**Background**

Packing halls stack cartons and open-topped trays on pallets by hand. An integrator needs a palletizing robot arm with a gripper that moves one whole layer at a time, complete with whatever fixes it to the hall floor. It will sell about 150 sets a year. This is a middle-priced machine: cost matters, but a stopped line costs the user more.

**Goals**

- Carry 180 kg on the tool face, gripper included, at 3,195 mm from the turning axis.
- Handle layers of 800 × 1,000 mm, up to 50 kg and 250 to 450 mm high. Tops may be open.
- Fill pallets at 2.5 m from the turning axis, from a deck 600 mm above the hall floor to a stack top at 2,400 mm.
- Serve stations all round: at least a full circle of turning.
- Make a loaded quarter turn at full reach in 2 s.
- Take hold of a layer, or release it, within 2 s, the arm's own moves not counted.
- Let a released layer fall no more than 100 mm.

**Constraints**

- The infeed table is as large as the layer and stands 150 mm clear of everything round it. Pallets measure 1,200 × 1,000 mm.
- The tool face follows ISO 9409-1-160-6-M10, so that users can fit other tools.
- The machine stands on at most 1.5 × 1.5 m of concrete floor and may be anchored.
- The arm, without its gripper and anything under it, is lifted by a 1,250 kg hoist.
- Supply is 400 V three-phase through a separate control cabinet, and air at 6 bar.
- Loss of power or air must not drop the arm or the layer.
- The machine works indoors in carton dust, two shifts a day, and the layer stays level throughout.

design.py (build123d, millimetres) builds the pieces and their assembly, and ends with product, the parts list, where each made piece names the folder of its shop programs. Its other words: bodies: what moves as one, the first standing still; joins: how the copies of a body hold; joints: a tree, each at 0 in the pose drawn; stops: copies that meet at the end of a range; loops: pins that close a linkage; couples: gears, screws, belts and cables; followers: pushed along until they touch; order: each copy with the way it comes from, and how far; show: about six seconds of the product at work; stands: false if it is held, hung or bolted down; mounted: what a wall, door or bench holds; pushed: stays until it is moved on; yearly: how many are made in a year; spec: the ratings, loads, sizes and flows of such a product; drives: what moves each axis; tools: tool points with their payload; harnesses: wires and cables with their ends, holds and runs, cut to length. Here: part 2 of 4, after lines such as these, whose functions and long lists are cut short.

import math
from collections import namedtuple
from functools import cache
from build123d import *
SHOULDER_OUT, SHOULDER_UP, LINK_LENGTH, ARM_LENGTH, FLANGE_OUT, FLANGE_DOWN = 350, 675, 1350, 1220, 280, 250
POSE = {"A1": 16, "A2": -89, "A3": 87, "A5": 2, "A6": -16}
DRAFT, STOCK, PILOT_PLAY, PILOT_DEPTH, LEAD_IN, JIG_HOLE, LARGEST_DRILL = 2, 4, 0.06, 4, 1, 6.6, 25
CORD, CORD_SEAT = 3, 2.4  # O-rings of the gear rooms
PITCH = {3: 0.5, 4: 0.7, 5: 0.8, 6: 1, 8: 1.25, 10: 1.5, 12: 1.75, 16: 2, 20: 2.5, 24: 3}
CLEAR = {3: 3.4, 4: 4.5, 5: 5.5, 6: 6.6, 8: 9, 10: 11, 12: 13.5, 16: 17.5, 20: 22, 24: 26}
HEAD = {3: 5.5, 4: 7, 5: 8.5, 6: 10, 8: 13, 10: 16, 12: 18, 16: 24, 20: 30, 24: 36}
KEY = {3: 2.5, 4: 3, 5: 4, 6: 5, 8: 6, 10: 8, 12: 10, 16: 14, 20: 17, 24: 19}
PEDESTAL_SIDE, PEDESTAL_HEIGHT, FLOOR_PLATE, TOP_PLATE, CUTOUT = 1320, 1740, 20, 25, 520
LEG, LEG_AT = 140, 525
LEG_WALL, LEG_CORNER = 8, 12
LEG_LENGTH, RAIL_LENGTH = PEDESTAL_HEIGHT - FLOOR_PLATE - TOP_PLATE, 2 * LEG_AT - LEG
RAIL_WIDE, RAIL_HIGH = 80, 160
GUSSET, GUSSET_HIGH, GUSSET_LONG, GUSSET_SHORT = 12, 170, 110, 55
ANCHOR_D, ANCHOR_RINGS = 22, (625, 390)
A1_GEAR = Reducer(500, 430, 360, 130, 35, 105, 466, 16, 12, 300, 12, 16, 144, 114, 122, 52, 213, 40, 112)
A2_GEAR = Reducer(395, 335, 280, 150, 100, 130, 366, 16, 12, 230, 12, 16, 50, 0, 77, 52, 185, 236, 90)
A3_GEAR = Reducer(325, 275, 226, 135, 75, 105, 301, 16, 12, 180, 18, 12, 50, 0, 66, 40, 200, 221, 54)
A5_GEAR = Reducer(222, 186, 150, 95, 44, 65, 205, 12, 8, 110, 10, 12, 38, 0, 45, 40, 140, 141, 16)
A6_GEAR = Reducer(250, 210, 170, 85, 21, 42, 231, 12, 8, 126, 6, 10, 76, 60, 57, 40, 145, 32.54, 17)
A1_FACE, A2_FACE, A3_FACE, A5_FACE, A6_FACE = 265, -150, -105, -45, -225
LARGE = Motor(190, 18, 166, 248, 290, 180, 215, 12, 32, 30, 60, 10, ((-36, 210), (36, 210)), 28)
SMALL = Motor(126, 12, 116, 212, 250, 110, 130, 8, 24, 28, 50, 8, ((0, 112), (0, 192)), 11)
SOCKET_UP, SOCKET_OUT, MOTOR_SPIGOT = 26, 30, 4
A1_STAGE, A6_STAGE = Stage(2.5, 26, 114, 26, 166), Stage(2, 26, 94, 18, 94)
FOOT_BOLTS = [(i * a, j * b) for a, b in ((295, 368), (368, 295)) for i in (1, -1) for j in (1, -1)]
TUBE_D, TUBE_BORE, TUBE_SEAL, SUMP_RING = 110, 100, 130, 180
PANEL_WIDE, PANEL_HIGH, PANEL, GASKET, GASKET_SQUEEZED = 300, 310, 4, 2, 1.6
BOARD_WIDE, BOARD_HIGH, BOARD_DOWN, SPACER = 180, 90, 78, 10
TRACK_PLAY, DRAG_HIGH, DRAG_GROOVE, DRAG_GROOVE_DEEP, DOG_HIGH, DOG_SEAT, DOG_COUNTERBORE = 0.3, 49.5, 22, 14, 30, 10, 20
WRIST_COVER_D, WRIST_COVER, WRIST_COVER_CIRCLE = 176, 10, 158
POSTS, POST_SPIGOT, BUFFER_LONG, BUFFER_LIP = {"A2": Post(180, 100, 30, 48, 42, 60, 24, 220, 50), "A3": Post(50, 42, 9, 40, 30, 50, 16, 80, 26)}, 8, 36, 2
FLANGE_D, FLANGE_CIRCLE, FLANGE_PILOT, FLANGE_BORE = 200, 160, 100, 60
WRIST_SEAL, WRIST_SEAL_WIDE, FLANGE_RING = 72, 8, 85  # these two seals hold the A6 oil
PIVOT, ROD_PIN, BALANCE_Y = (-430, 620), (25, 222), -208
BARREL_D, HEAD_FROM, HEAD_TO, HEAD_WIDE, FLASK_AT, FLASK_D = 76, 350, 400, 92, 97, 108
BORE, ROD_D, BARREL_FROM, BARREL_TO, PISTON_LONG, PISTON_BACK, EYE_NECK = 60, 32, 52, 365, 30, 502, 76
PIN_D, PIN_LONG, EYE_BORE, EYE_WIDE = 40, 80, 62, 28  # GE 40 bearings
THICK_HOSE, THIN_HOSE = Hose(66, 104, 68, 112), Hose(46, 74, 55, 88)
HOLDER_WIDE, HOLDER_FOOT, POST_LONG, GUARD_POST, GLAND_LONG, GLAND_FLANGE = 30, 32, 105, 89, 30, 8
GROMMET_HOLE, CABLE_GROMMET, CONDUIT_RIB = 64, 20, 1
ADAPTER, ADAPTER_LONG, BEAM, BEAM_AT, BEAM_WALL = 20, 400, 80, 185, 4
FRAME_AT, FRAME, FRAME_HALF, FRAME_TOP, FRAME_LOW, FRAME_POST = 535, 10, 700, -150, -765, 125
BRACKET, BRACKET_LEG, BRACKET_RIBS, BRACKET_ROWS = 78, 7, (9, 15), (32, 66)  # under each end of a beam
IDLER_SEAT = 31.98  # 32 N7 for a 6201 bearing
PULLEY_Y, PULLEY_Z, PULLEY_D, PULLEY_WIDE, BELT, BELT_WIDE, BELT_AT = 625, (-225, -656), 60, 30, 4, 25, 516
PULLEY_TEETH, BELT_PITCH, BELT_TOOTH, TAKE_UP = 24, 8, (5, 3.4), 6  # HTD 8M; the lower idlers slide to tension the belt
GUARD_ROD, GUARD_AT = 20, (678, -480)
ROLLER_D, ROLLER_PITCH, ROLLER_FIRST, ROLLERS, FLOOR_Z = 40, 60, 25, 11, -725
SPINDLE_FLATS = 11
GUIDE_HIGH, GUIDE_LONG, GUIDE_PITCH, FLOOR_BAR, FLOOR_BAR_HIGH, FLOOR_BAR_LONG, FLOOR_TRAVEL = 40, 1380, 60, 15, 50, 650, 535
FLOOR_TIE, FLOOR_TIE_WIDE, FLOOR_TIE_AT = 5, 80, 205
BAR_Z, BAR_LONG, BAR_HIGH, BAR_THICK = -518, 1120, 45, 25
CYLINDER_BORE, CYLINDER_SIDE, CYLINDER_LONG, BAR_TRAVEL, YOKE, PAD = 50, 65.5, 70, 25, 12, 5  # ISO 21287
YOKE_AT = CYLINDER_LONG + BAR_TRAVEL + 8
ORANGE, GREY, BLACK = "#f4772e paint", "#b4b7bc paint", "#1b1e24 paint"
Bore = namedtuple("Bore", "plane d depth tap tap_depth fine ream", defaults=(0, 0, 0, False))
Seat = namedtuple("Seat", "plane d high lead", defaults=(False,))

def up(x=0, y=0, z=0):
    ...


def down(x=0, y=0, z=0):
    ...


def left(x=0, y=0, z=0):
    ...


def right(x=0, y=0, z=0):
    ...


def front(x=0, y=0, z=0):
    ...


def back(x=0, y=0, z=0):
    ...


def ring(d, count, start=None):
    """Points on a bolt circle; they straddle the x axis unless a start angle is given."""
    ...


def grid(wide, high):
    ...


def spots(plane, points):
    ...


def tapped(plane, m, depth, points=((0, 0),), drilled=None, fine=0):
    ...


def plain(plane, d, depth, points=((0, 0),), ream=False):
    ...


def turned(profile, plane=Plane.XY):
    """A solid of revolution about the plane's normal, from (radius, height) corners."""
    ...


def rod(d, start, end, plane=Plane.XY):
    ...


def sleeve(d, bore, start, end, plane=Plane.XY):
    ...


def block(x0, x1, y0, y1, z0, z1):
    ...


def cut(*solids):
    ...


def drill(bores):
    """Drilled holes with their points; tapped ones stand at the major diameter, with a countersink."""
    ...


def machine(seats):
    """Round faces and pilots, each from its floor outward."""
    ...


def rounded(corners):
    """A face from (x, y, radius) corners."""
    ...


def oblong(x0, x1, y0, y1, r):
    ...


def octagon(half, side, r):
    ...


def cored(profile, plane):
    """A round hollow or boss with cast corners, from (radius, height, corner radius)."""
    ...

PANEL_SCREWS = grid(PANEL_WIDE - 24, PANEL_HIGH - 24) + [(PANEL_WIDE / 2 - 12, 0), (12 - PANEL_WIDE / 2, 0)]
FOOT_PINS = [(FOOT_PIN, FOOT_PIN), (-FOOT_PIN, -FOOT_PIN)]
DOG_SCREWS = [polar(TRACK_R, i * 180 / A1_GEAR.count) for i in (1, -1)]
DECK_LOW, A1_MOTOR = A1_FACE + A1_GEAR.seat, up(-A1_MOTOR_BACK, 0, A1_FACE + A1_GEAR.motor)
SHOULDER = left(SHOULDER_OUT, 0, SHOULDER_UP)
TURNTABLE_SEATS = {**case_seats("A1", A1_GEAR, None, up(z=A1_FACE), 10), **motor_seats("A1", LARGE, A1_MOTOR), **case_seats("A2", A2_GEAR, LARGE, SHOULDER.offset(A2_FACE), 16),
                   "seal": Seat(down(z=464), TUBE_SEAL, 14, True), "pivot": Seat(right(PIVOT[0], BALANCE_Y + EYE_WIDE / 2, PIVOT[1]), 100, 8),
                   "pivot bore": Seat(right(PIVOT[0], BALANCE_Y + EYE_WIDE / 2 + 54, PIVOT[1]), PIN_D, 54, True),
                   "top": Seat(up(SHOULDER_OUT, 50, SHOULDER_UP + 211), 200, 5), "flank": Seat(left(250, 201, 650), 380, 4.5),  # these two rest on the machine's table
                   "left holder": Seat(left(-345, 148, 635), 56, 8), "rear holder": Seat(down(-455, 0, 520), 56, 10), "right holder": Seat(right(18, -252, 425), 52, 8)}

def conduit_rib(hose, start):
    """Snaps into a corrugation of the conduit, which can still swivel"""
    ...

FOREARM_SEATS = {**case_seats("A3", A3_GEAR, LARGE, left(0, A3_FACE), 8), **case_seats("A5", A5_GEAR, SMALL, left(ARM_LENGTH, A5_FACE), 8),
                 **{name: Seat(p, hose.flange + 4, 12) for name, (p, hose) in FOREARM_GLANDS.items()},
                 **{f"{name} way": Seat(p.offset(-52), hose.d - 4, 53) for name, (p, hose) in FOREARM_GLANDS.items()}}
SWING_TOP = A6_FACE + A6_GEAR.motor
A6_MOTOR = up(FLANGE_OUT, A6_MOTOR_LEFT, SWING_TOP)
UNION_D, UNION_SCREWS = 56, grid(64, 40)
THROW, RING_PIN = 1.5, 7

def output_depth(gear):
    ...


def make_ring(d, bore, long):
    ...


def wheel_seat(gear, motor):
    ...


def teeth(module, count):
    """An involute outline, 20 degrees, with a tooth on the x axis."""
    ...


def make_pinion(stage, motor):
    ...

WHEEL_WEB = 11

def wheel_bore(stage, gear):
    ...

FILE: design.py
def make_centre_wheel(stage, gear):
    with BuildPart() as wheel:
        extrude(teeth(stage.module, stage.wheel), stage.width, dir=(0, 0, 1))
        cut(turned([(0, 0), *wheel_bore(stage, gear), (0, stage.width)]))
        drill(wheel_holes(stage))
    return wheel.part


def wheel_holes(stage):
    return plain(up(z=stage.width), CLEAR[6], stage.width + 1, ring(stage.hub, 6))


def make_a1_pinion():
    return make_pinion(A1_STAGE, LARGE)


def make_a6_pinion():
    return make_pinion(A6_STAGE, SMALL)


def make_a1_wheel():
    return make_centre_wheel(A1_STAGE, A1_GEAR)


def make_a6_wheel():
    return make_centre_wheel(A6_STAGE, A6_GEAR)


# ---------------------------------------------------------------- servo motors (bought): z = 0 is the flange face

def journal(motor):
    return motor.shaft + 8


def motor_section(motor, less=0):
    corner = (motor.circle / 2 - HEAD[motor.screw] / 2 - 3) * math.sqrt(2) - motor.body / 2
    return octagon(motor.body / 2 - less, corner - 0.4 * less, 6)


def make_motor_housing(motor):
    with BuildPart() as housing:
        with BuildSketch():
            Rectangle(motor.flange, motor.flange)
            Circle(motor.circle / 2 + HEAD[motor.screw] - 2, mode=Mode.INTERSECT)
            with Locations(*ring(motor.circle, 4)):
                Circle(CLEAR[motor.screw] / 2, mode=Mode.SUBTRACT)
        extrude(amount=motor.thick)
        add(rod(motor.pilot, -4, 0))
        extrude(motor_section(motor, 3), motor.length, dir=(0, 0, 1))
        for start, end in ((motor.thick, motor.thick + 22), (motor.thick + 28, motor.length - 66), (motor.length - 60, motor.length)):  # end shield, stator pack, brake shield
            extrude(up(z=start) * motor_section(motor), end - start, dir=(0, 0, 1))
        cut(rod(motor.body - 22, motor.thick + 12, motor.length - 16), rod(journal(motor) + 0.1, -5, 5))
        cut(rod(2 * journal(motor), 4, motor.length))
        cut(*(rod(20, -9, 1, front(motor.body / 2, y, z)) for y, z in motor.sockets))
    return housing.part


def make_motor_rotor(motor):
    with BuildPart() as rotor:
        add(turned([(0, -motor.tip), *shaft(motor.shaft - 0.02, -motor.tip, 0)[:2], (motor.shaft / 2 - 0.01, -motor.shoulder), (journal(motor) / 2 - 0.02, -motor.shoulder),
                    (journal(motor) / 2 - 0.02, motor.length - 1), (10, motor.length - 1), (10, motor.length + 24), (0, motor.length + 24)]))
        add(rod(0.55 * motor.body, motor.thick + 34, motor.length - 84))  # magnets
        add(rod(motor.body - 50, motor.length - 60, motor.length - 52.3))  # brake disc
        add(block(0, motor.shaft / 2 + 3, 0.01 - motor.key / 2, motor.key / 2 - 0.01, 2 - motor.tip, -motor.shoulder - 2))  # key, DIN 6885
        cut(rod(8, -motor.tip, 22 - motor.tip))
    return rotor.part


def make_motor_stator(motor):
    with BuildPart() as stator:
        add(sleeve(motor.body - 22, 0.55 * motor.body + 1.5, motor.thick + 34, motor.length - 84))
        add(sleeve(motor.body - 32, 0.55 * motor.body + 8, motor.thick + 16, motor.length - 66))  # end windings
    return stator.part


def make_motor_bearing(motor):
    return make_ring(2 * journal(motor), journal(motor), 16)


def make_motor_brake(motor):
    return make_ring(motor.body - 22, journal(motor) + 2, 36)


def make_motor_resolver(motor):
    return make_ring(2 * journal(motor) + 10, 20.6, 22)


def make_motor_cap(motor):
    with BuildPart() as cap:
        extrude(motor_section(motor, motor.body / 2 - 55), motor.cap - motor.length, dir=(0, 0, 1))
        chamfer(cap.faces().sort_by(Axis.Z)[-1].edges(), 3)
        cut(rod(96, 0, motor.cap - motor.length - 8), rod(30, motor.cap - motor.length - 3, motor.cap))
    return cap.part


def make_motor_socket(d):
    with BuildPart() as socket:
        add([rod(20, -8, 0), rod(28, 0, SOCKET_UP + 15)])
        fillet(socket.edges().sort_by(Axis.Z)[-1], 6)
        add(rod(d, 0, SOCKET_OUT, front(z=SOCKET_UP)))
    return socket.part


# ---------------------------------------------------------------- turned pieces

def shaft(d, start, end, edge=0.5):
    return [(d / 2 - edge, start), (d / 2, start + edge), (d / 2, end - edge), (d / 2 - edge, end)]


def bored(d, start, end):
    return [(d / 2 + 0.5, start), (d / 2, start + 0.5), (d / 2, end - 0.5), (d / 2 + 0.5, end)]


def stepped(wide, d, step, end, start=0):
    """A collar from start to step, and a thinner shank to the end."""
    return [*shaft(wide, start, step), (d / 2, step), *shaft(d, step, end, 1)[2:]]


def post_round(post):
    """A tapered post; the buffer sits in a groove behind a lip."""
    seat, bore = post.long - BUFFER_LONG - BUFFER_LIP, min(CLEAR[post.screw], LARGEST_DRILL) / 2
    outside = [*shaft(post.spigot, 0.5 - POST_SPIGOT, 0)[:2], (post.spigot / 2, 0), *shaft(post.foot, 0, post.collar)[:3], (post.shoulder / 2, seat), (post.neck / 2 + 1.5, seat), *shaft(post.neck + 3, seat, post.long, 1.2)[2:]]
    return Round(outside, [(bore, 0.5 - POST_SPIGOT), (bore, post.long)], (), [(post.neck, BUFFER_LONG, seat)])


Round = namedtuple("Round", "outside inside holes grooves", defaults=((), (), ()))
RING_GROOVE = (BORE - 5.8, 4.8)
PISTON_GROOVE, ROD_GROOVE = (BORE - 10, 8, 11), (ROD_D + 8, 6.3, 3)  # diameter, width and place of the U-cups' housings, ISO 5597
ROD_FLATS, ROD_FLATS_LONG, PISTON_PINS = 27, 12, ring(40, 2)  # for spanners: piston and rod eye are tightened to 160 Nm, with sealing threadlocker
ROD_LONG, ROD_THREAD, GLAND_CIRCLE = PISTON_BACK - PISTON_LONG - EYE_NECK, 26, 80
FLANGE_THICK, IDLER_AT, STOP_D = A6_FACE + FLANGE_DOWN, FRAME_AT - BELT_AT - 5, 15
WRIST_SEAL_AT, FLANGE_RECESS = FLANGE_THICK - CORD_SEAT - WRIST_SEAL_WIDE - 0.6, FLANGE_RING + 2 * CORD + 0.2
ROUNDS = {
    "cable tube": Round(stepped(TUBE_D + 4, TUBE_D + 0.09, 6, 30)[:-2] + [(TUBE_D / 2 + 0.045, 38), (TUBE_D / 2 - 0.05, 40), (TUBE_D / 2 - 0.05, 250), (TUBE_D / 2 - 1.2, 254)], [(TUBE_BORE / 2 + 4, 0), (TUBE_BORE / 2, 7), (TUBE_BORE / 2, 249), (TUBE_BORE / 2 + 2.5, 254)]),
    "shaft washer": Round(shaft(40, 0, 4), [(4.5, 0), (4.5, 4)]),
    "tool flange": Round(shaft(FLANGE_D, 0, FLANGE_THICK + PILOT_DEPTH, 1),
                         [*bored(FLANGE_PILOT, 0, 7)[:2], (FLANGE_PILOT / 2, 7), (FLANGE_BORE / 2, 7), (FLANGE_BORE / 2, WRIST_SEAL_AT), (WRIST_SEAL / 2, WRIST_SEAL_AT),
                          *bored(WRIST_SEAL, 0, FLANGE_THICK - CORD_SEAT)[2:], (FLANGE_RECESS / 2, FLANGE_THICK - CORD_SEAT), (FLANGE_RECESS / 2, FLANGE_THICK), ((A6_GEAR.carrier + PILOT_PLAY) / 2, FLANGE_THICK),
                          *bored(A6_GEAR.carrier + PILOT_PLAY, 0, FLANGE_THICK + PILOT_DEPTH)[2:]],
                         tapped(down(), 10, 18, ring(FLANGE_CIRCLE, 6, 0), drilled=FLANGE_THICK + 1) + [Bore(down(0, FLANGE_CIRCLE / 2), 10, 14, ream=True)]),
    "pivot pin": Round(stepped(52, PIN_D - 0.03, 10, 9 + PIN_LONG), [(6.75, 0), (6.75, 9 + PIN_LONG)]),
    "pin plate": Round(shaft(50, 0, 20), (), tapped(down(), 12, 24)),
    "barrel": Round(shaft(BARREL_D, 0, BARREL_TO - BARREL_FROM), bored(BORE, 0, BARREL_TO - BARREL_FROM)),
    "piston": Round(shaft(BORE - 0.08, 0, PISTON_LONG, 1), (), tapped(up(z=PISTON_LONG), 20, PISTON_LONG + 4, fine=1.5) + plain(down(), 6, 7, PISTON_PINS), [PISTON_GROOVE]),
    "piston rod": Round([(9, -ROD_THREAD), (10, 1 - ROD_THREAD), (10, 0), *shaft(ROD_D - 0.05, 0, ROD_LONG, 1), (10, ROD_LONG), (10, ROD_LONG + ROD_THREAD - 1), (9, ROD_LONG + ROD_THREAD)],
                        (), (), [(17.6, 3, -3), (17.6, 3, ROD_LONG)]),
    "rod guide": Round([*shaft(BORE - 0.05, -14, 0, 1)[:2], ((BORE - 0.05) / 2, 0), *stepped(96, 50, 14, 26)], bored(ROD_D, -14, 26), plain(up(z=14), CLEAR[8], 15, ring(GLAND_CIRCLE, 4)),
                       [(*RING_GROOVE, -9.5), ROD_GROOVE]),
    **{name: Round(shaft(30, 0, long), [(5.5, 0), (5.5, long)]) for name, long in (("holder post", POST_LONG), ("guard post", GUARD_POST))},
    **{f"{axis} stop post": post_round(post) for axis, post in POSTS.items()},
    **{name: Round(stepped(h.flange, h.d + 14, GLAND_FLANGE, GLAND_LONG), [*bored(h.d, 0, 9)[:2], *conduit_rib(h, 19), *bored(h.d, 0, GLAND_LONG)[2:]],
                   plain(up(z=GLAND_FLANGE), CLEAR[6], 9, ring(h.flange - 14, 4)))
       for name, h in (("thick gland", THICK_HOSE), ("thin gland", THIN_HOSE))},
    "zero cartridge": Round([(4.8, -10), (6, -8.8), (6, 0), *shaft(18, 0, 16)], (), plain(up(z=16), 8, 10), [(9.4, 3, -3)]),
    "idler": Round(shaft(PULLEY_D + 6, 0, PULLEY_WIDE), [*bored(28, 0, 10)[:2], (14, 10), (IDLER_SEAT / 2, 10), *bored(IDLER_SEAT, 10, PULLEY_WIDE)[2:]], (), [(PULLEY_D, BELT_WIDE + 1, 2)]),
    "idler spacer": Round([*shaft(26, 0, IDLER_AT - 3), (8.5, IDLER_AT - 3), *shaft(17, 0, IDLER_AT, 0.3)[2:]], [(6.1, 0), (6.1, IDLER_AT)]),
    "floor stop": Round(shaft(STOP_D, 0, 20), [(CLEAR[6] / 2, 0), (CLEAR[6] / 2, 20)]),
}


def is_inner(piece, groove):
    return bool(piece.inside) and groove[0] / 2 < min(r for r, _ in piece.inside) + 6


def make_round(name):
    piece = ROUNDS[name]
    inside = piece.inside or [(0, piece.outside[0][1]), (0, piece.outside[-1][1])]
    with BuildPart() as part:
        with BuildSketch(Plane.XZ):
            Polygon(*piece.outside, *inside[::-1], align=None)
        revolve(axis=Axis.Z)
        for d, wide, start in piece.grooves:
            cut(rod(d, start, start + wide) if is_inner(piece, (d,)) else sleeve(d + 12, d, start, start + wide))
        if piece.holes:
            drill(piece.holes)
    return part.part


def make_cable_tube():
    return make_round("cable tube")


def make_shaft_washer():
    return make_round("shaft washer")


def make_pivot_pin():
    return make_round("pivot pin")


def make_pin_plate():
    return make_round("pin plate")


def make_barrel():
    return make_round("barrel")


def make_piston():
    return make_round("piston")


def make_piston_rod():
    with BuildPart() as piston_rod:
        add(make_round("piston rod"))
        cut(*(Rot(0, 0, a) * block(-ROD_D, ROD_D, ROD_FLATS / 2, ROD_D, ROD_LONG - ROD_FLATS_LONG, ROD_LONG) for a in (0, 180)))
    return piston_rod.part


def make_rod_guide():
    return make_round("rod guide")


def make_holder_post():
    return make_round("holder post")


def make_guard_post():
    return make_round("guard post")


def make_a2_stop_post():
    return make_round("A2 stop post")


def make_a3_stop_post():
    return make_round("A3 stop post")


def make_thick_gland():
    return make_round("thick gland")


def make_thin_gland():
    return make_round("thin gland")


def make_zero_cartridge():
    return make_round("zero cartridge")


def make_idler():
    return make_round("idler")


def make_idler_spacer():
    return make_round("idler spacer")


def make_floor_stop():
    return make_round("floor stop")


def make_a2_buffer():
    return make_ring(POSTS["A2"].buffer, POSTS["A2"].neck - 1, BUFFER_LONG)


def make_a3_buffer():
    return make_ring(POSTS["A3"].buffer, POSTS["A3"].neck - 1, BUFFER_LONG)


FLANGE_COUNTERBORE = (17, 11)


def make_tool_flange():
    with BuildPart() as flange:
        add(make_round("tool flange"))
        with Locations(*spots(down(), ring(A6_GEAR.out_circle, A6_GEAR.out_count))):
            CounterBoreHole(CLEAR[10] / 2, FLANGE_COUNTERBORE[0] / 2, FLANGE_COUNTERBORE[1])
    return flange.part


# ---------------------------------------------------------------- counterbalance

REAR_EYE_WIDE, REAR_EYE_R = 88, 54
REAR_EYE_MOUTH, EYE_SHOULDER, ROD_EYE_R, ROD_EYE_THICK, ROD_EYE_BOSS, ROD_EYE_STEP = 80, 58, 44, 26, 40, 58
HEAD_LONG, HEAD_END, BARREL_IN = HEAD_TO - HEAD_FROM, FLASK_AT + 22, BARREL_TO - HEAD_FROM
REAR_EYE_SEATS, ROD_EYE_SEATS = ({"bearing": Seat(up(z=3 - EYE_WIDE / 2), EYE_BORE - 0.03, (wide + EYE_WIDE) / 2 - 3, True)} for wide in (REAR_EYE_WIDE, ROD_EYE_THICK))  # 62 N7
REAR_EYE_VENT = plain(front(BARREL_FROM, 0, 22), 4, 23)  # lets the room behind the piston breathe
HEAD_SEATS = {"bore": Seat(up(z=-1), BORE, HEAD_LONG + 1, True), "barrel": Seat(down(z=BARREL_IN), BARREL_D + 0.1, BARREL_IN, True)}
HEAD_HOLES = (tapped(down(), 18, 14, [(0, FLASK_AT), (0, -FLASK_AT)], drilled=27, fine=1.5) + tapped(up(z=HEAD_LONG), 8, 18, ring(GLAND_CIRCLE, 4))
              + [b for p in (left(0, HEAD_END, 26), right(0, -HEAD_END, 26)) for b in tapped(p, 10, 10, drilled=HEAD_END - 26, fine=1)])  # oil ways


def rear_eye_outline():
    return rounded([(BARREL_FROM, -46, 6), (BARREL_FROM, 46, 6), (20, REAR_EYE_R, 20), (-REAR_EYE_R, REAR_EYE_R, REAR_EYE_R - 1), (-REAR_EYE_R, -REAR_EYE_R, REAR_EYE_R - 1), (20, -REAR_EYE_R, 20)])


def make_rear_eye():
    with BuildPart() as eye:
        extrude(rear_eye_outline(), REAR_EYE_WIDE / 2, both=True)
        cut(rod(REAR_EYE_MOUTH, -REAR_EYE_WIDE, -ROD_EYE_THICK / 2), rod(EYE_SHOULDER, -REAR_EYE_WIDE, 0))
        machine(REAR_EYE_SEATS)
        drill(REAR_EYE_VENT)
    return eye.part


def head_block_outline():
    half = HEAD_WIDE / 2
    return rounded([(x, y, 12) for x, y in ((half, -45), (half, 45), (20, HEAD_END), (-20, HEAD_END), (-half, 45), (-half, -45), (-20, -HEAD_END), (20, -HEAD_END))])


def make_head_block():
    with BuildPart() as head:
        extrude(head_block_outline(), HEAD_LONG, dir=(0, 0, 1))
        machine(HEAD_SEATS)
        drill(HEAD_HOLES)
    return head.part


def rod_eye_outline():
    with BuildSketch() as outline:
        Circle(ROD_EYE_R)
        add(rounded(oblong(-EYE_NECK, 0, -ROD_EYE_BOSS / 2, ROD_EYE_BOSS / 2, 2)))
        fillet([v for v in outline.vertices() if v.X < 0 and abs(math.hypot(v.X, v.Y) - ROD_EYE_R) < 0.01], 12)
    return outline.sketch.face()


ROD_EYE_HOLES = tapped(back(-EYE_NECK), 20, ROD_THREAD + 3, fine=1.5)


def make_rod_eye():
    with BuildPart() as eye:
        extrude(rod_eye_outline(), ROD_EYE_BOSS / 2, both=True)
        cut(*(side * block(-ROD_EYE_STEP, 50, -50, 50, ROD_EYE_THICK / 2, 50) for side in (up(), down())))
        cut(rod(EYE_SHOULDER, -ROD_EYE_BOSS, 0))
        machine(ROD_EYE_SEATS)
        drill(ROD_EYE_HOLES)
    return eye.part


def make_accumulator():
    with BuildPart() as flask:
        add(cored([(0, 20, 0), (FLASK_D / 2, 20, 46), (FLASK_D / 2, 152, 46), (0, 152, 0)], Plane.XY))
        cut(cored([(0, 26, 0), (FLASK_D / 2 - 5, 26, 41), (FLASK_D / 2 - 5, 146, 41), (0, 146, 0)], Plane.XY))
        with BuildSketch():
            RegularPolygon(18, 6)
        extrude(amount=24)
        add([rod(18, -12, 0), rod(24, 149, 160)])
        cut(rod(8, -12, 30))
    return flask.part


def make_gauge():
    with BuildPart() as gauge:
        add([rod(10, -8, 0), rod(16, 0, 12)])
        add(rod(40, -11, 11, front(z=28)))
    return gauge.part


def make_bellows():
    folds = [(r, 15 + 1.8 * k) for k, r in enumerate([35, 18] * 11 + [35])]
    with BuildPart() as bellows:
        add(turned([(25, 0), (28, 0), (28, 12), *[(r + 4, z) for r, z in folds], (19, 57.5), (19, 62), (ROD_D / 2, 62), (ROD_D / 2, 56.5), *folds[::-1], (25, 12)]))
    return bellows.part


def make_u_cup(d, bore, high):
    """Its heel stands on z = 0; its lips flare, and face the oil."""
    inner, outer = bore / 2, d / 2
    with BuildPart() as cup:
        add(turned([(inner, 0), (outer, 0), (outer + 0.3, high), (outer - 1.2, high), ((inner + outer) / 2, high / 2), (inner + 1.2, high), (inner - 0.3, high)]))
    return cup.part


def make_plug(d, long):
    with BuildPart() as plug:
        add(rod(d, -long, 0))
        with BuildSketch():
            RegularPolygon(0.29 * d, 6)
        extrude(amount=-long / 2, mode=Mode.SUBTRACT)
    return plug.part


# ---------------------------------------------------------------- hose holders and covers

EAR, SLIT, HOLDER_SEAT, HOLDER_ACCESS = 14, 3, 20, 17


def holder_outline(hose):
    with BuildSketch() as outline:
        Circle(hose.ring / 2)
        add(rounded(oblong(-HOLDER_FOOT / 2, HOLDER_FOOT / 2, -hose.foot, 0, 2)))
        add(rounded(oblong(0, hose.ring / 2 + EAR, -EAR, EAR, 3)))
        fillet([v for v in outline.vertices() if abs(math.hypot(v.X, v.Y) - hose.ring / 2) < 0.01], 9)
    return outline.sketch.face()


def holder_holes(hose):
    x = hose.ring / 2 + EAR / 2 + 1
    return plain(left(x, EAR), CLEAR[6], EAR - 1) + tapped(left(x, -SLIT / 2), 6, 16)


def make_holder(hose):
    """A slit collar on a foot; one screw through the foot holds it, one across the slit grips the conduit."""
    with BuildPart() as holder:
        extrude(holder_outline(hose), HOLDER_WIDE / 2, both=True)
        cut(rod(hose.d, -HOLDER_WIDE, HOLDER_WIDE))
        cut(block(0, hose.ring, -SLIT / 2, SLIT / 2, -HOLDER_WIDE, HOLDER_WIDE))
        cut(turned([(0, -1), (CLEAR[10] / 2, -1), (CLEAR[10] / 2, HOLDER_SEAT), (HOLDER_ACCESS / 2, HOLDER_SEAT), (HOLDER_ACCESS / 2, 200), (0, 200)], left(0, -hose.foot)))
        drill(holder_holes(hose))
    return holder.part


def make_thick_holder():
    return make_holder(THICK_HOSE)


def make_thin_holder():
    return make_holder(THIN_HOSE)


def make_grommet(bore):
    with BuildPart() as grommet:
        add(turned([(bore / 2 + 2, -14), (GROMMET_HOLE / 2 + 0.4, -14), (GROMMET_HOLE / 2 + 0.4, 0.5), (GROMMET_HOLE / 2 + 6, 0.5), (GROMMET_HOLE / 2 + 4, 5), (bore / 2 + 2, 5), (bore / 2, 3), (bore / 2, -12)]))
    return grommet.part


def make_flat(outline, thick, holes=()):
    with BuildPart() as flat:
        extrude(outline, thick, dir=(0, 0, 1))
        if holes:
            drill(holes)
    return flat.part


def pierced(outline, *cutouts):
    """A blank less its cutouts: faces, or (diameter, points)."""
    with BuildSketch() as blank:
        add(outline)
        for cutout in cutouts:
            if isinstance(cutout, Face):
                add(cutout, mode=Mode.SUBTRACT)
            else:
                with Locations(*cutout[1]):
                    Circle(cutout[0] / 2, mode=Mode.SUBTRACT)
    return blank.sketch.face()


def card(wide, high, r, x=0, y=0):
    return rounded(oblong(x - wide / 2, x + wide / 2, y - high / 2, y + high / 2, r))


WRIST_COVER_HOLES = plain(up(z=WRIST_COVER), CLEAR[6], WRIST_COVER + 1, ring(WRIST_COVER_CIRCLE, 4)) + tapped(up(z=WRIST_COVER), 10, 14)
GUARD = 8


def wrist_cover_outline():
    return Face(Wire.make_circle(WRIST_COVER_D / 2))


def make_wrist_cover():
    return make_flat(wrist_cover_outline(), WRIST_COVER, WRIST_COVER_HOLES)


def hose_guard_outline():
    return pierced(rounded([(30, 25, 20), (-22, 25, 15), (-22, -48, 10), (-128, -48, 15), (-150, -150, 30), (20, -135, 50)]), (CLEAR[10], [(0, 0)]))


def make_hose_guard():
    return make_flat(hose_guard_outline(), GUARD)


# ---------------------------------------------------------------- pedestal

TOP_PLATE_HOLES = tapped(up(z=TOP_PLATE), 24, TOP_PLATE + 7, FOOT_BOLTS) + plain(up(z=TOP_PLATE), 20, TOP_PLATE + 2, FOOT_PINS, ream=True)


def floor_plate_outline():
    anchors = [(i * a, j * a) for a in ANCHOR_RINGS for i in (-1, 0, 1) for j in (-1, 0, 1) if i or j]
    return pierced(card(PEDESTAL_SIDE, PEDESTAL_SIDE, 15), card(CUTOUT, CUTOUT, 45), (ANCHOR_D, anchors + grid(2 * LEG_AT, 2 * LEG_AT)))  # the last four vent the legs


def make_floor_plate():
    return make_flat(floor_plate_outline(), FLOOR_PLATE)


def top_plate_outline():
    return card(PEDESTAL_SIDE, PEDESTAL_SIDE, 15)


def make_top_plate():
    return make_flat(top_plate_outline(), TOP_PLATE, TOP_PLATE_HOLES)  # wider than the router's table, so left as rolled


RAIL_VENT = plain(right(0, -RAIL_HIGH / 2, RAIL_LENGTH / 2), 8, LEG_WALL + 1)


def make_leg():
    return make_flat(pierced(card(LEG, LEG, LEG_CORNER), card(LEG - 2 * LEG_WALL, LEG - 2 * LEG_WALL, LEG_CORNER - LEG_WALL)), LEG_LENGTH)


def make_top_rail():
    return make_flat(pierced(card(RAIL_WIDE, RAIL_HIGH, LEG_CORNER), card(RAIL_WIDE - 2 * LEG_WALL, RAIL_HIGH - 2 * LEG_WALL, LEG_CORNER - LEG_WALL)), RAIL_LENGTH, RAIL_VENT)


def gusset_outline(foot):
    return rounded([(12, 0, 0), (foot, 0, 0), (foot, 20, 0), (15, GUSSET_HIGH, 0), (0, GUSSET_HIGH, 0), (0, 12, 0)])


def make_long_gusset():
    return make_flat(gusset_outline(GUSSET_LONG), GUSSET)


def make_short_gusset():
    return make_flat(gusset_outline(GUSSET_SHORT), GUSSET)


# ---------------------------------------------------------------- connector panel and resolver board

HOODS, DATA_SOCKET, AIR_INLET, EARTH_STUD = [(-92, 58), (-22, 58)], (70, 70), (-57, -16), (40, 118)
HOOD_SCREWS = grid(32, 130)  # size 24B of EN 175301-801
BOARD_SCREWS = grid(BOARD_WIDE - 12, BOARD_HIGH - 12) + [(0, BOARD_HIGH / 2 - 6), (0, 6 - BOARD_HIGH / 2)]
PANEL_HOLES = [b for p in HOODS for b in tapped(up(*p, PANEL), 4, PANEL + 2, HOOD_SCREWS)] + tapped(up(0, -BOARD_DOWN, PANEL), 3, PANEL + 2, BOARD_SCREWS)


def panel_outline():
    return pierced(card(PANEL_WIDE, PANEL_HIGH, 12), *(card(35, 112, 3, *p) for p in HOODS), (20.3, [DATA_SOCKET]), (16.3, [AIR_INLET]), (CLEAR[6], [*PANEL_SCREWS, EARTH_STUD]))


def make_panel():
    return make_flat(panel_outline(), PANEL, PANEL_HOLES)


def panel_gasket_outline():
    return pierced(card(PANEL_WIDE, PANEL_HIGH, 12), card(PANEL_WIDE - 46, PANEL_HIGH - 46, 15), (CLEAR[6], PANEL_SCREWS))


def make_panel_gasket():
    return make_flat(panel_gasket_outline(), GASKET)


def make_resolver_board():
    return make_flat(pierced(card(BOARD_WIDE, BOARD_HIGH, 0), (3.2, BOARD_SCREWS)), 1.6)


def make_heavy_socket():
    with BuildPart() as socket:
        extrude(pierced(card(44, 142, 4), (CLEAR[4], HOOD_SCREWS)), 5, dir=(0, 0, 1))
        extrude(card(43, 120, 5), 30, dir=(0, 0, 1))
        extrude(up(z=30) * card(47, 121, 6), 16, dir=(0, 0, 1), taper=8)  # lid
        extrude(card(34, 110, 3), 18, dir=(0, 0, -1))  # insert
        add([rod(12, -28, 28, front(0, y, 20)) for y in (-42, 42)])  # lever pivots
    return socket.part


def make_bulkhead(thread, body, high):
    with BuildPart() as socket:
        with BuildSketch():
            RegularPolygon(body / 2 + 4, 6)
        extrude(amount=6)
        add([rod(thread, -20, 0), rod(body, 0, high)])
        cut(rod(body - 6, high - 12, high))
    return socket.part


def make_board_spacer():
    with BuildPart() as spacer:
        with BuildSketch():
            RegularPolygon(3.1, 6)
        extrude(amount=SPACER)
        add(rod(3, -3, 0))
        cut(rod(3, SPACER - 7, SPACER))
    return spacer.part


# ---------------------------------------------------------------- rotary union with slip rings (bought)

UNION_END, UNION_FLATS = -FLANGE_DOWN - SWING_TOP - ADAPTER - 12, 44
STATOR_END = WRIST_SEAL_AT - FLANGE_DOWN - SWING_TOP - 3


def make_union_stator():
    with BuildPart() as stator:
        add(turned([(0, STATOR_END), *shaft(UNION_D, STATOR_END, THIN_HOSE.foot + 26, 1.5), (0, THIN_HOSE.foot + 26)]))
        cut(sleeve(UNION_D + 2, UNION_D - 2 * CORD_SEAT, -14, -10))
        extrude(pierced(Face(Wire.make_circle(44)), (CLEAR[6], UNION_SCREWS)), 8, dir=(0, 0, 1))
        add(rod(THIN_HOSE.d, 0, 32, right(z=THIN_HOSE.foot)))
        cut(rod(36.06, STATOR_END, -60), rod(44.06, -72.1, -60))
    return stator.part


def union_key(play):
    with BuildSketch() as key:
        Circle(26 + play)
        Rectangle(60, UNION_FLATS + 2 * play, mode=Mode.INTERSECT)
        fillet(key.vertices(), 7)
    return key.sketch.face()


def make_union_rotor():
    with BuildPart() as rotor:
        add([rod(36, STATOR_END - 1, -60.1), rod(44, -72, -60.1)])
        extrude(up(z=UNION_END) * union_key(0), STATOR_END - 0.1 - UNION_END, dir=(0, 0, 1))
    return rotor.part


# ---------------------------------------------------------------- gripper

SPIGOT, SPIGOT_D = 5, FLANGE_PILOT - 0.12
BEAM_BOLTS = [(x, y) for x in (-165, -55, 55, 165) for y in (BEAM_AT, -BEAM_AT)]
BEAM_PORTS, SENSORS, BEAM_TIES = grid(BEAM - 26, BEAM - 26), (-10, 220), (-380, -260, 260, 380)
BRACKET_SCREWS = [(x, row) for x, _ in BEAM_PORTS[:2] for row in BRACKET_ROWS]
BUS_BOX, VALVE_BLOCK, UNIT_SCREWS = (150, 0), (-150, 0), [(0, 88), (0, -88)]
ADAPTER_HOLES = [b for p in (BUS_BOX, VALVE_BLOCK) for b in tapped(down(*p, -ADAPTER), 5, 12, UNIT_SCREWS)] + [Bore(up(0, FLANGE_CIRCLE / 2), 10, ADAPTER + 2, ream=True)]
ADAPTER_HOLES += plain(up(), CLEAR[10], ADAPTER + 1, ring(FLANGE_CIRCLE, 6, 0) + BEAM_BOLTS)
BEAM_HOLES = (tapped(up(z=FRAME_AT), 10, 24, BEAM_PORTS) + tapped(down(z=-FRAME_AT), 10, 24, BEAM_PORTS) + [Bore(p, d, BEAM_WALL + 1) for x, _ in BEAM_BOLTS[::2] for p, d in ((left(0, BEAM / 2, x), CLEAR[10]), (right(0, -BEAM / 2, x), HEAD[10] + 2))]
              + [b for x in SENSORS for b in tapped(back(-BEAM / 2, 0, x), 4, 7, [(10, 0), (-10, 0)])] + [b for x in BEAM_TIES for b in tapped(right(0, -BEAM / 2, x), 4, 7)]
              + tapped(right(0, -BEAM / 2), 6, 12, [(x, i * (FRAME_AT - row)) for x, row in BRACKET_SCREWS for i in (1, -1)]))
PULLEYS = [(i * PULLEY_Y, z) for z in PULLEY_Z for i in (1, -1)]
GUIDE_SCREWS = [(GUIDE_PITCH * k, FLOOR_Z) for k in (*range(-11, -2, 2), 0, *range(3, 12, 2))]  # none under the carriages
CARRIAGE_AT, CARRIAGE_LONG, CARRIAGE_SCREWS = ROLLER_FIRST + ROLLER_PITCH, 104, grid(50, 35)
FLOOR_STOPS = [(i * y, FLOOR_Z - 20) for i in (1, -1) for y in (CARRIAGE_AT - (CARRIAGE_LONG + STOP_D) / 2, CARRIAGE_AT + FLOOR_TRAVEL + (CARRIAGE_LONG + STOP_D) / 2)]
CYLINDER_SCREWS, GEAR_MOTOR_SCREWS, BAR_SCREWS = grid(46.5, 46.5), grid(58, 58), ring(42, 4)
FRAME_TIES = [(0, -200), (0, -330), (380, -200), (-380, -200)]
FRAME_FACE = up(z=FRAME)
FRAME_HOLES = (tapped(FRAME_FACE, 6, 13, GUIDE_SCREWS + FLOOR_STOPS) + plain(up(0, BAR_Z, FRAME), CLEAR[8], FRAME + 1, CYLINDER_SCREWS) + plain(FRAME_FACE, 12.2, FRAME + 1, PULLEYS[:2])
               + [b for p in PULLEYS[:2] for b in tapped(up(*p, FRAME), 5, 12, GEAR_MOTOR_SCREWS)] + tapped(FRAME_FACE, 4, 12, FRAME_TIES)
               + tapped(FRAME_FACE, 6, 13, [(x + i * BEAM_AT, -ADAPTER - BEAM - row) for x, row in BRACKET_SCREWS for i in (1, -1)]))
FLOOR_BAR_AT = FRAME_AT - GUIDE_HIGH - FLOOR_BAR
CLAMP_AT, CLAMP_LONG, CLAMP_HIGH, CLAMP_SCREWS = 26, 50, 24, (-14, 14)
CLAMP_SLOT = PULLEY_Z[1] - PULLEY_D / 2 - BELT - FLOOR_Z - FLOOR_BAR_HIGH / 2
ROLLER_SPOTS = [(ROLLER_FIRST + k * ROLLER_PITCH, 0) for k in range(ROLLERS)]
FLOOR_TIE_SCREWS = grid(2 * FLOOR_BAR_AT + FLOOR_BAR, ROLLER_PITCH)
FLOOR_BAR_HOLES = (plain(up(CARRIAGE_AT, 0, FLOOR_BAR), CLEAR[6], FLOOR_BAR + 1, CARRIAGE_SCREWS)
                   + tapped(left(CLAMP_AT, FLOOR_BAR_HIGH / 2, FLOOR_BAR / 2), 6, 13, [(x, 0) for x in CLAMP_SCREWS])
                   + tapped(right(FLOOR_TIE_AT, -FLOOR_BAR_HIGH / 2, FLOOR_BAR / 2), 6, 13, [(y, 0) for _, y in FLOOR_TIE_SCREWS[1:3]]))
JAW_HEEL, JAW_GAP = 18, 0.9 * BELT
JAW_GROOVES = [BELT_PITCH * (k - 2.5) for k in range(6)]
CLAMP_HOLES, JAW_HOLES = (plain(up(FLOOR_BAR / 2, 0, z), CLEAR[6], 15, [(0, y) for y in CLAMP_SCREWS]) for z in (CLAMP_SLOT, CLAMP_HIGH))
GUARD_ROD_HOLES = tapped(up(z=FRAME_AT), 8, 18) + tapped(down(z=-FRAME_AT), 8, 18)
BAR_COUNTERBORE = (11, 10)


def adapter_outline():
    return card(ADAPTER_LONG, 2 * BEAM_AT + BEAM, 15)


def make_adapter_plate():
    with BuildPart() as plate:
        extrude(adapter_outline(), ADAPTER, dir=(0, 0, -1))
        add(turned([(0, 0), (SPIGOT_D / 2, 0), *shaft(SPIGOT_D, 0, SPIGOT, LEAD_IN)[2:], (0, SPIGOT)]))
        extrude(union_key(0.05), 30, both=True, mode=Mode.SUBTRACT)
        drill(ADAPTER_HOLES)
    return plate.part


def beam_section():
    """An extrusion with a screw port in each corner."""
    inner, corner = BEAM / 2 - BEAM_WALL, BEAM / 2 - 22
    arm = [(inner, -corner, 2), (inner, corner, 2), (corner, corner, 8)]
    void = [(x * c - y * s, x * s + y * c, r) for c, s in ((1, 0), (0, 1), (-1, 0), (0, -1)) for x, y, r in arm]
    return pierced(card(BEAM, BEAM, 5), rounded(void), (8.5, BEAM_PORTS))


def make_beam():
    return make_flat(up(z=-FRAME_AT) * beam_section(), 2 * FRAME_AT, BEAM_HOLES)


def side_frame_outline():
    near, far = BEAM_AT - FRAME_POST / 2, BEAM_AT + FRAME_POST / 2
    half = [(FRAME_HALF, FRAME_LOW, 22), (FRAME_HALF, FRAME_TOP, 70), (far, FRAME_TOP, 12), (far, -ADAPTER + 4, 10), (near, -ADAPTER + 4, 10), (near, FRAME_TOP, 12)]
    window = [(318, -650, 20), (608, -650, 30), (608, -295, 20), (258, -295, 20)]
    return pierced(rounded(half + [(-x, y, r) for x, y, r in half[::-1]]), rounded(window), rounded([(-x, y, r) for x, y, r in window[::-1]]), card(130, 62, 12, 0, -450), card(210, 110, 15, 0, -610),
                   *(card(12.6 + 2 * TAKE_UP, 12.6, 6, *p) for p in PULLEYS[2:]),
                   (CLEAR[10], [(x + i * BEAM_AT, y - ADAPTER - BEAM / 2) for x, y in BEAM_PORTS for i in (1, -1)]), (10, [(i * GUARD_AT[0], GUARD_AT[1]) for i in (1, -1)]))


def make_side_frame():
    return make_flat(side_frame_outline(), FRAME, FRAME_HOLES)


def make_corner_bracket():
    near, far = BRACKET_RIBS
    with BuildPart() as bracket:
        with BuildSketch(Plane.YZ):
            Polygon((0, 0), (BRACKET, 0), (BRACKET, BRACKET_LEG), (BRACKET_LEG, BRACKET), (0, BRACKET), align=None)
        extrude(amount=BRACKET / 2, both=True)
        cut(*(block(*span, BRACKET_LEG, BRACKET, BRACKET_LEG, BRACKET) for span in ((-BRACKET, -far), (-near, near), (far, BRACKET))))
        cut(*(rod(CLEAR[6], 0, BRACKET_LEG, p) for x, row in BRACKET_SCREWS for p in (up(x, row), left(x, 0, row))))
    return bracket.part


def make_guard_rod():
    return make_flat(up(z=-FRAME_AT) * Face(Wire.make_circle(GUARD_ROD / 2)), 2 * FRAME_AT, GUARD_ROD_HOLES)


def hexagon(flats, x=0, y=0):
    return rounded([(x + u, y + v, 1) for u, v in ring(flats / math.cos(math.pi / 6), 6)])


def floor_bar_outline():
    return pierced(rounded(oblong(2, FLOOR_BAR_LONG, -FLOOR_BAR_HIGH / 2, FLOOR_BAR_HIGH / 2, 3)), *(hexagon(SPINDLE_FLATS + 0.2, *p) for p in ROLLER_SPOTS))


def make_floor_bar():
    return make_flat(floor_bar_outline(), FLOOR_BAR, FLOOR_BAR_HOLES)


def floor_tie_outline():
    return pierced(card(2 * (FLOOR_BAR_AT + FLOOR_BAR) + 10, FLOOR_TIE_WIDE, 5), (CLEAR[6], FLOOR_TIE_SCREWS))


def make_floor_tie():
    """Keeps a floor half square, since its belt pulls on one side only."""
    return make_flat(floor_tie_outline(), FLOOR_TIE)


def make_centring_bar():
    with BuildPart() as bar:
        extrude(card(BAR_LONG, BAR_HIGH, 0), BAR_THICK, dir=(0, 0, 1))
        with Locations(*((x, y, BAR_THICK) for x, y in BAR_SCREWS)):
            CounterBoreHole(CLEAR[6] / 2, BAR_COUNTERBORE[0] / 2, BAR_COUNTERBORE[1])
    return bar.part


def bar_pad_outline():
    return pierced(card(BAR_LONG, BAR_HIGH, 3), (HEAD[6], BAR_SCREWS))


def make_bar_pad():
    return make_flat(bar_pad_outline(), PAD)


def make_belt_clamp():
    with BuildPart() as clamp:
        add(block(0, CLAMP_LONG, -CLAMP_LONG / 2, CLAMP_LONG / 2, 0, CLAMP_SLOT))
        drill(CLAMP_HOLES)
    return clamp.part


def make_belt_jaw():
    """Squeezes the belt's back onto the clamp, and takes six of its teeth."""
    with BuildPart() as jaw:
        add(block(0, CLAMP_LONG, -CLAMP_LONG / 2, CLAMP_LONG / 2, CLAMP_SLOT, CLAMP_HIGH))
        cut(block(JAW_HEEL, CLAMP_LONG, -CLAMP_LONG, CLAMP_LONG, 0, CLAMP_SLOT + JAW_GAP))
        with BuildSketch(up(z=CLAMP_SLOT + JAW_GAP)):
            with Locations(*((CLAMP_LONG, y) for y in JAW_GROOVES)):
                SlotOverall(2 * (CLAMP_LONG - JAW_HEEL - 1), BELT_TOOTH[0])
        extrude(amount=BELT_TOOTH[1], mode=Mode.SUBTRACT)
        drill(JAW_HOLES)
    return jaw.part


def make_belt():
    loop = lambda r: rounded(oblong(-PULLEY_Y - r, PULLEY_Y + r, PULLEY_Z[1] - r, PULLEY_Z[0] + r, r))
    return make_flat(pierced(loop(PULLEY_D / 2 + BELT), loop(PULLEY_D / 2)), BELT_WIDE)


def make_drive_pulley():
    with BuildPart() as pulley:
        extrude(pierced(Face(Wire.make_circle(PULLEY_D / 2)), (5, ring(PULLEY_D - 1, PULLEY_TEETH))), PULLEY_WIDE, dir=(0, 0, 1))
        add([rod(PULLEY_D + 10, 0, 1.5), rod(PULLEY_D + 10, PULLEY_WIDE - 1.5, PULLEY_WIDE)])
        cut(rod(CLEAR[5], 0, PULLEY_WIDE))
        cut(rod(11, 6, PULLEY_WIDE).split(front(4.52), Keep.BOTTOM))  # bore with a flat
    return pulley.part


GEAR_MOTOR_TIP, GEAR_MOTOR_PORT = BELT_AT - PULLEY_WIDE / 2 + 6 - FRAME_AT - FRAME, (42, 0, 40)


def make_gear_motor():
    with BuildPart() as motor:
        extrude(pierced(card(70, 70, 5), (CLEAR[5], GEAR_MOTOR_SCREWS)), 7, dir=(0, 0, 1))
        add(turned([(0, 7), (31, 7), (31, 55), (29, 55), (29, 127), (26, 130), (0, 130)]))
        add(rod(14, 0, GEAR_MOTOR_PORT[0], front(z=GEAR_MOTOR_PORT[2])))
        cut(rod(11.04, 0, 30))
    return motor.part

def make_gear_motor_shaft():
    with BuildPart() as spindle:
        add([rod(10.98, GEAR_MOTOR_TIP, 29.9)])
        cut(rod(5, GEAR_MOTOR_TIP, GEAR_MOTOR_TIP + 13))
        cut(block(4.5, 6, -6, 6, GEAR_MOTOR_TIP, GEAR_MOTOR_TIP + 25))
    return spindle.part


def make_guide_rail():
    with BuildPart() as rail:
        add(block(-GUIDE_LONG / 2, GUIDE_LONG / 2, -11.5, 11.5, 0, 22))
        cut(*(block(-GUIDE_LONG, GUIDE_LONG, y - 2, y + 2, 10, 16) for y in (-11.5, 11.5)))
        with Locations(*((GUIDE_PITCH * k, 0, 22) for k in range(-11, 12))):
            CounterBoreHole(3.5, 5.5, 9)
    return rail.part


def make_carriage():
    with BuildPart() as carriage:
        add(block(-CARRIAGE_LONG / 2, CARRIAGE_LONG / 2, -24, 24, 5.5, GUIDE_HIGH))
        for half, low, high in ((11.53, 0, 10.03), (9.53, 10, 16), (11.53, 15.97, 22.03)):
            cut(block(-CARRIAGE_LONG, CARRIAGE_LONG, -half, half, low, high))
        cut(*(rod(6, GUIDE_HIGH - 12, GUIDE_HIGH, up(*p)) for p in CARRIAGE_SCREWS))
    return carriage.part


def make_roller():
    half = FLOOR_BAR_AT - 10
    with BuildPart() as roller:
        add(turned([(6.53, -half), *shaft(ROLLER_D, -half, half, 1), (6.53, half), (6.53, half - 14), (18.5, half - 14), (18.5, 14 - half), (6.53, 14 - half)]))
    return roller.part


def make_roller_spindle():
    with BuildPart() as spindle:
        extrude(hexagon(SPINDLE_FLATS), FLOOR_BAR_AT + 13, both=True)
        add(rod(13, -FLOOR_BAR_AT, FLOOR_BAR_AT))
        add([rod(17, FLOOR_BAR_AT - 9.9, FLOOR_BAR_AT, p) for p in (up(), down())])
    return spindle.part


CYLINDER_RODS = [(16, 0), (6, 29), (6, -29)]  # diameter and place of the piston rod and the guide rods


def make_air_cylinder():
    with BuildPart() as body:
        extrude(card(CYLINDER_SIDE, CYLINDER_SIDE, 6), CYLINDER_LONG, dir=(0, 0, 1))
        cut(rod(CYLINDER_BORE, 15, 30 + BAR_TRAVEL))
        cut(*(rod(d + 0.06, 14, CYLINDER_LONG, up(x)) for d, x in CYLINDER_RODS), *(rod(8, 0, 17, up(*p)) for p in CYLINDER_SCREWS))
    return body.part


def make_air_piston():
    with BuildPart() as piston:
        extrude(up(z=YOKE_AT) * pierced(card(CYLINDER_SIDE, CYLINDER_SIDE - 2, 12), (6, BAR_SCREWS)), YOKE, dir=(0, 0, 1))
        add([rod(d, 15 + BAR_TRAVEL, YOKE_AT, up(x)) for d, x in CYLINDER_RODS])
        add(rod(CYLINDER_BORE - 0.06, 15 + BAR_TRAVEL, 30 + BAR_TRAVEL))
    return piston.part


UNIT_HIGH, UNIT_HALF, BUS_PORTS, VALVE_PORTS = 36, 30, (-60, -20, 20, 60), (-40, 0, 40)


def make_unit(ports):
    """The fieldbus box or the valve block: a body on two ears, with ports on both long sides."""
    with BuildPart() as unit:
        extrude(pierced(card(2 * UNIT_HALF - 12, 192, 4), (CLEAR[5], UNIT_SCREWS)), 6, dir=(0, 0, 1))
        extrude(card(2 * UNIT_HALF - 12, 160, 5), UNIT_HIGH, dir=(0, 0, 1))
        add([rod(14, -UNIT_HALF, UNIT_HALF, front(0, y, 22)) for y in ports])
    return unit.part


def make_light_sensor():
    with BuildPart() as sensor:
        extrude(pierced(card(100, 26, 3, 25), (CLEAR[4], [(10, 0), (-10, 0)])), 20, dir=(0, 0, 1))
        add(rod(9, -8, 0, up(62)))
    return sensor.part


def make_tie_mount():
    with BuildPart() as mount:
        extrude(pierced(rounded(oblong(-7, 27, -8, 8, 3)), (CLEAR[4], [(0, 0)])), 3, dir=(0, 0, 1))
        add(block(9, 25, -8, 8, 0, 8))
        cut(block(8, 26, -4, 4, 3, 6))
    return mount.part


def make_stop_buffer():
    with BuildPart() as buffer:
        add([rod(STOP_D, 0, 20), rod(6, -9, 0)])
    return buffer.part


# ---------------------------------------------------------------- standard parts

def make_screw(m, long):
    with BuildPart() as screw:
        add(turned([(0, -long), (m / 2 - 0.1 * m, -long), (m / 2, 0.1 * m - long), (m / 2, 0), (HEAD[m] / 2, 0), (HEAD[m] / 2, 0.9 * m), (HEAD[m] / 2 - 0.09 * m, m), (0, m)]))
        with BuildSketch(up(z=m)):
            RegularPolygon(KEY[m] / 2, 6, major_radius=False)
        extrude(amount=-0.55 * m, mode=Mode.SUBTRACT)
    return screw.part


def make_hexagon(flats, high, m, shank=0):
    with BuildPart() as piece:
        with BuildSketch():
            RegularPolygon(flats / 2, 6, major_radius=False)
        extrude(amount=high)
        add(rod(m, -shank, high), mode=Mode.ADD if shank else Mode.SUBTRACT)
    return piece.part


def make_lock_nut(flats, high, m):
    with BuildPart() as nut:
        add([make_hexagon(flats, high, m), turned([(m / 2, high), (0.47 * flats, high), (0.4 * flats, high + 0.3 * m), (m / 2, high + 0.3 * m)])])
    return nut.part


def make_o_ring(bore, cord):
    with BuildPart() as seal:
        Torus((bore + cord) / 2, cord / 2)
    return seal.part


def make_dowel(d, long):
    with BuildPart() as dowel:
        add(turned([(0, 0), *shaft(d, 0, long, 0.8), (0, long)]))
    return dowel.part


# ---------------------------------------------------------------- where everything goes, in the order of assembly

FOOT = Pos(0, 0, PEDESTAL_HEIGHT) * Rot(0, 0, 90)
COLUMN = FOOT * Rot(0, 0, POSE["A1"])
LINK = COLUMN * Pos(SHOULDER_OUT, 0, SHOULDER_UP) * Rot(0, POSE["A2"], 0)
ARM = LINK * Pos(LINK_LENGTH, 0, 0) * Rot(0, POSE["A3"], 0)
WRIST = ARM * Pos(ARM_LENGTH, 0, 0) * Rot(0, POSE["A5"], 0)
TOOL = WRIST * Pos(FLANGE_OUT, 0, -FLANGE_DOWN) * Rot(0, 0, POSE["A6"])
REACH = (COLUMN.inverse() * LINK * Pos(ROD_PIN[0], 0, ROD_PIN[1])).position - Vector(PIVOT[0], 0, PIVOT[1])
CYLINDER = COLUMN * Pos(PIVOT[0], BALANCE_Y, PIVOT[1]) * Rot(0, -math.degrees(math.atan2(REACH.Z, REACH.X)), 0)
ROD_EYE = CYLINDER * Pos(REACH.length, 0, 0)
PIECES, PLACES, BODIES, JOINS, JOINTS, COUPLES, STOPS, DRIVES, ORDER = {}, {}, {"base": []}, [], [], [], [], [], []
HERE, FLIP = Location(), Rot(180, 0, 0)


def on(frame, plane, z=0):
    return frame * plane.location * Pos(0, 0, z)


def at(frame, x=0, y=0, z=0):
    return [round(v, 3) for v in (frame * Pos(x, y, z)).position]


def way(frame, x=0, y=0, z=1):
    return [round(v, 7) for v in (frame * Pos(x, y, z)).position - frame.position]


def made(name, material, finish, **more):
    PIECES[name] = {"folder": name.lower().replace(" ", "_"), "material": material, "finish": finish, **more}
    return name


def bought(name, what, finish=None, grams=None, **more):
    PIECES[name] = {"bought": what, **({"finish": finish} if finish else {}), **({"grams": round(grams)} if grams else {}), **more}
    return name


def thread(male, d, start, end, pitch=None):
    return {"male": male, "d": d, "pitch": pitch or PITCH[d], "from": list(start), "to": list(end)}


def copies(name, body, *places):
    first = len(PLACES.setdefault(name, []))
    PLACES[name] += places
    names = [f"{name}-{first + k + 1}" for k in range(len(places))]
    BODIES.setdefault(body, []).extend(names)
    return names


def step(steps, names, toward, travel=80, **more):
    steps.append({"put": names, **({"from": toward, "travel": travel} if toward else {}), **more})
    return names


def fit(steps, name, body, *places, side=1, travel=80, join=None):
    """Puts copies on along their own z axis, or against it."""
    names = step(steps, copies(name, body, *places), way(places[0], z=side), travel)
    if join:
        JOINS.extend([n, *join] for n in names)
    return names


def group(steps, name, inner, toward, travel):
    steps.append({"group": name, "steps": inner})
    step(steps, [f"@{name}"], toward, travel)


def screws(steps, m, long, body, frame, points=((0, 0),), travel=0):
    size = f"M{m}x{long}"
    if m <= 20:
        name = bought(f"Screw {size}", f"ISO4762 {size}", "zinc steel")
    else:
        name = bought(f"Screw {size}", f"socket cap screw {size} 12.9, black oxide", "blackened steel", material="steel", threads=[thread(True, m, (0, 0, 2 * m + 12 - long), (0, 0, -long))])
    return fit(steps, name, body, *(frame * Pos(*p) for p in points), travel=travel or long + 5)


def hinge(name, parent, child, frame, limits=None, **more):
    JOINTS.append({"name": name, "type": "hinge", "on": parent, "moves": child, "at": at(frame), "axis": way(frame), **({"range": list(limits)} if limits else {}), **more})


def slide(name, parent, child, frame, axis, limits):
    JOINTS.append({"name": name, "type": "slide", "on": parent, "moves": child, "at": at(frame), "axis": axis, "range": list(limits)})


IRON, STEEL, TOUGH, ALLOY = "ductile iron", "mild steel S235", "alloy steel 42CrMo4", "aluminium 6061-T6"
Drive = namedtuple("Drive", "gear motor stage face mount case carrier finish rated speed")
AXES = {
    "A1": Drive(A1_GEAR, LARGE, A1_STAGE, on(COLUMN, up(z=A1_FACE)), on(COLUMN, A1_MOTOR) * Rot(0, 0, 180), "turntable", "base", BLACK, 4900, 124),
    "A2": Drive(A2_GEAR, LARGE, None, on(COLUMN, SHOULDER, A2_FACE), on(COLUMN, TURNTABLE_SEATS["A2 motor"].plane) * Rot(0, 0, 90), "turntable", "link arm", ORANGE, 7000, 115),
    "A3": Drive(A3_GEAR, LARGE, None, on(ARM, left(), A3_FACE), on(ARM, FOREARM_SEATS["A3 motor"].plane), "forearm", "link arm", ORANGE, 4900, 112),
    "A5": Drive(A5_GEAR, SMALL, None, on(ARM, left(ARM_LENGTH), A5_FACE), on(ARM, FOREARM_SEATS["A5 motor"].plane) * Rot(0, 0, -90), "forearm", "swing frame", ORANGE, 1200, 217),
    "A6": Drive(A6_GEAR, SMALL, A6_STAGE, on(WRIST, up(FLANGE_OUT), A6_FACE), on(WRIST, A6_MOTOR) * Rot(0, 0, 90), "swing frame", "tool", ORANGE, 950, 217),
}
SOCKETS = {}


def reducer(axis, carrier_frame):
    gear, motor, stage, face, mount, case, carrier, finish, *_ = AXES[axis]
    what = f"{'hollow ' * bool(stage)}cycloidal reducer {gear.flange} mm, {gear.ratio}:1, with main bearings and seal"
    part = lambda name, share, look="steel", **more: bought(f"{axis} {name}", what, look, 1000 * gear.kg * share, material="steel", **more)
    length, taps = gear.length, [thread(False, gear.out_screw, (*p, 0), (*p, output_depth(gear))) for p in ring(gear.out_circle, gear.out_count)]
    names = (copies(part("reducer case", 0.36, finish), case, face) + copies(part("carrier", 0.37, threads=taps), carrier, carrier_frame)
             + copies(part("cycloid disc", 0.07), carrier, carrier_frame * Pos(THROW, 0, 0.38 * length), carrier_frame * Pos(-THROW, 0, 0.51 * length))
             + copies(part("crankshaft", 0.011), carrier, *(carrier_frame * Pos(*p) for p in ring(2 * gear.crank, 3, 0)))
             + copies(part("main bearing", 0.035), case, face * Pos(0, 0, 0.2 * length + 0.05), face * Pos(0, 0, 0.66 * length))
             + copies(part("output seal", 0.002, "black rubber"), case, face * Pos(0, 0, 7))
             + copies(bought(f"{axis} case seal", what, "black rubber", material="rubber NBR"), case, face * Pos(0, 0, gear.seat + 7)))
    if stage:
        seat = wheel_seat(gear, motor)
        names += copies(part("centre bearing", 0.025), case, face * Pos(0, 0, 0.95 * length))
        return names + copies(part("sun gear", 0.04, threads=[thread(False, 6, (*p, seat), (*p, seat - 9)) for p in ring(stage.hub, 6)]), f"{axis} wheel", wheel_frame(axis))
    return names + copies(part("sun gear", 0.004), f"{axis} rotor", mount * Pos(0, 0, -gear.motor))


def wheel_frame(axis):
    return AXES[axis].face * Rot(0, 0, {"A1": 180, "A6": 90}[axis] + 180 / AXES[axis].stage.wheel)


def mount_reducer(steps, axis, carrier_frame):
    gear, motor, stage, face, _, case, *_ = AXES[axis]
    names = reducer(axis, carrier_frame)
    if stage:
        inner, seat = [{"put": names}], wheel_frame(axis) * Pos(0, 0, wheel_seat(gear, motor))
        fit(inner, made(f"{axis} wheel", TOUGH, "steel"), f"{axis} wheel", seat)
        screws(inner, 6, 20, f"{axis} wheel", seat * Pos(0, 0, WHEEL_WEB), ring(stage.hub, 6))
        group(steps, f"{axis} gear", inner, way(face, z=-1), 200)
    else:
        step(steps, names[:-1], way(face, z=-1), 200)
    under, circle, long = face * Pos(0, 0, gear.under) * FLIP, ring(gear.circle, gear.count), gear.seat - gear.under + (20 if gear.screw == 12 else 14)
    if axis == "A1":  # the two rear screws hold the dog too
        under, circle = under * Rot(0, 0, 180), circle[1:-1]
        fit(steps, made("A1 dog", "steel C45", "blackened steel"), case, under)
        screws(steps, gear.screw, long + DOG_SEAT, case, under * Pos(0, 0, DOG_SEAT), DOG_SCREWS)
    screws(steps, gear.screw, long, case, under, circle)
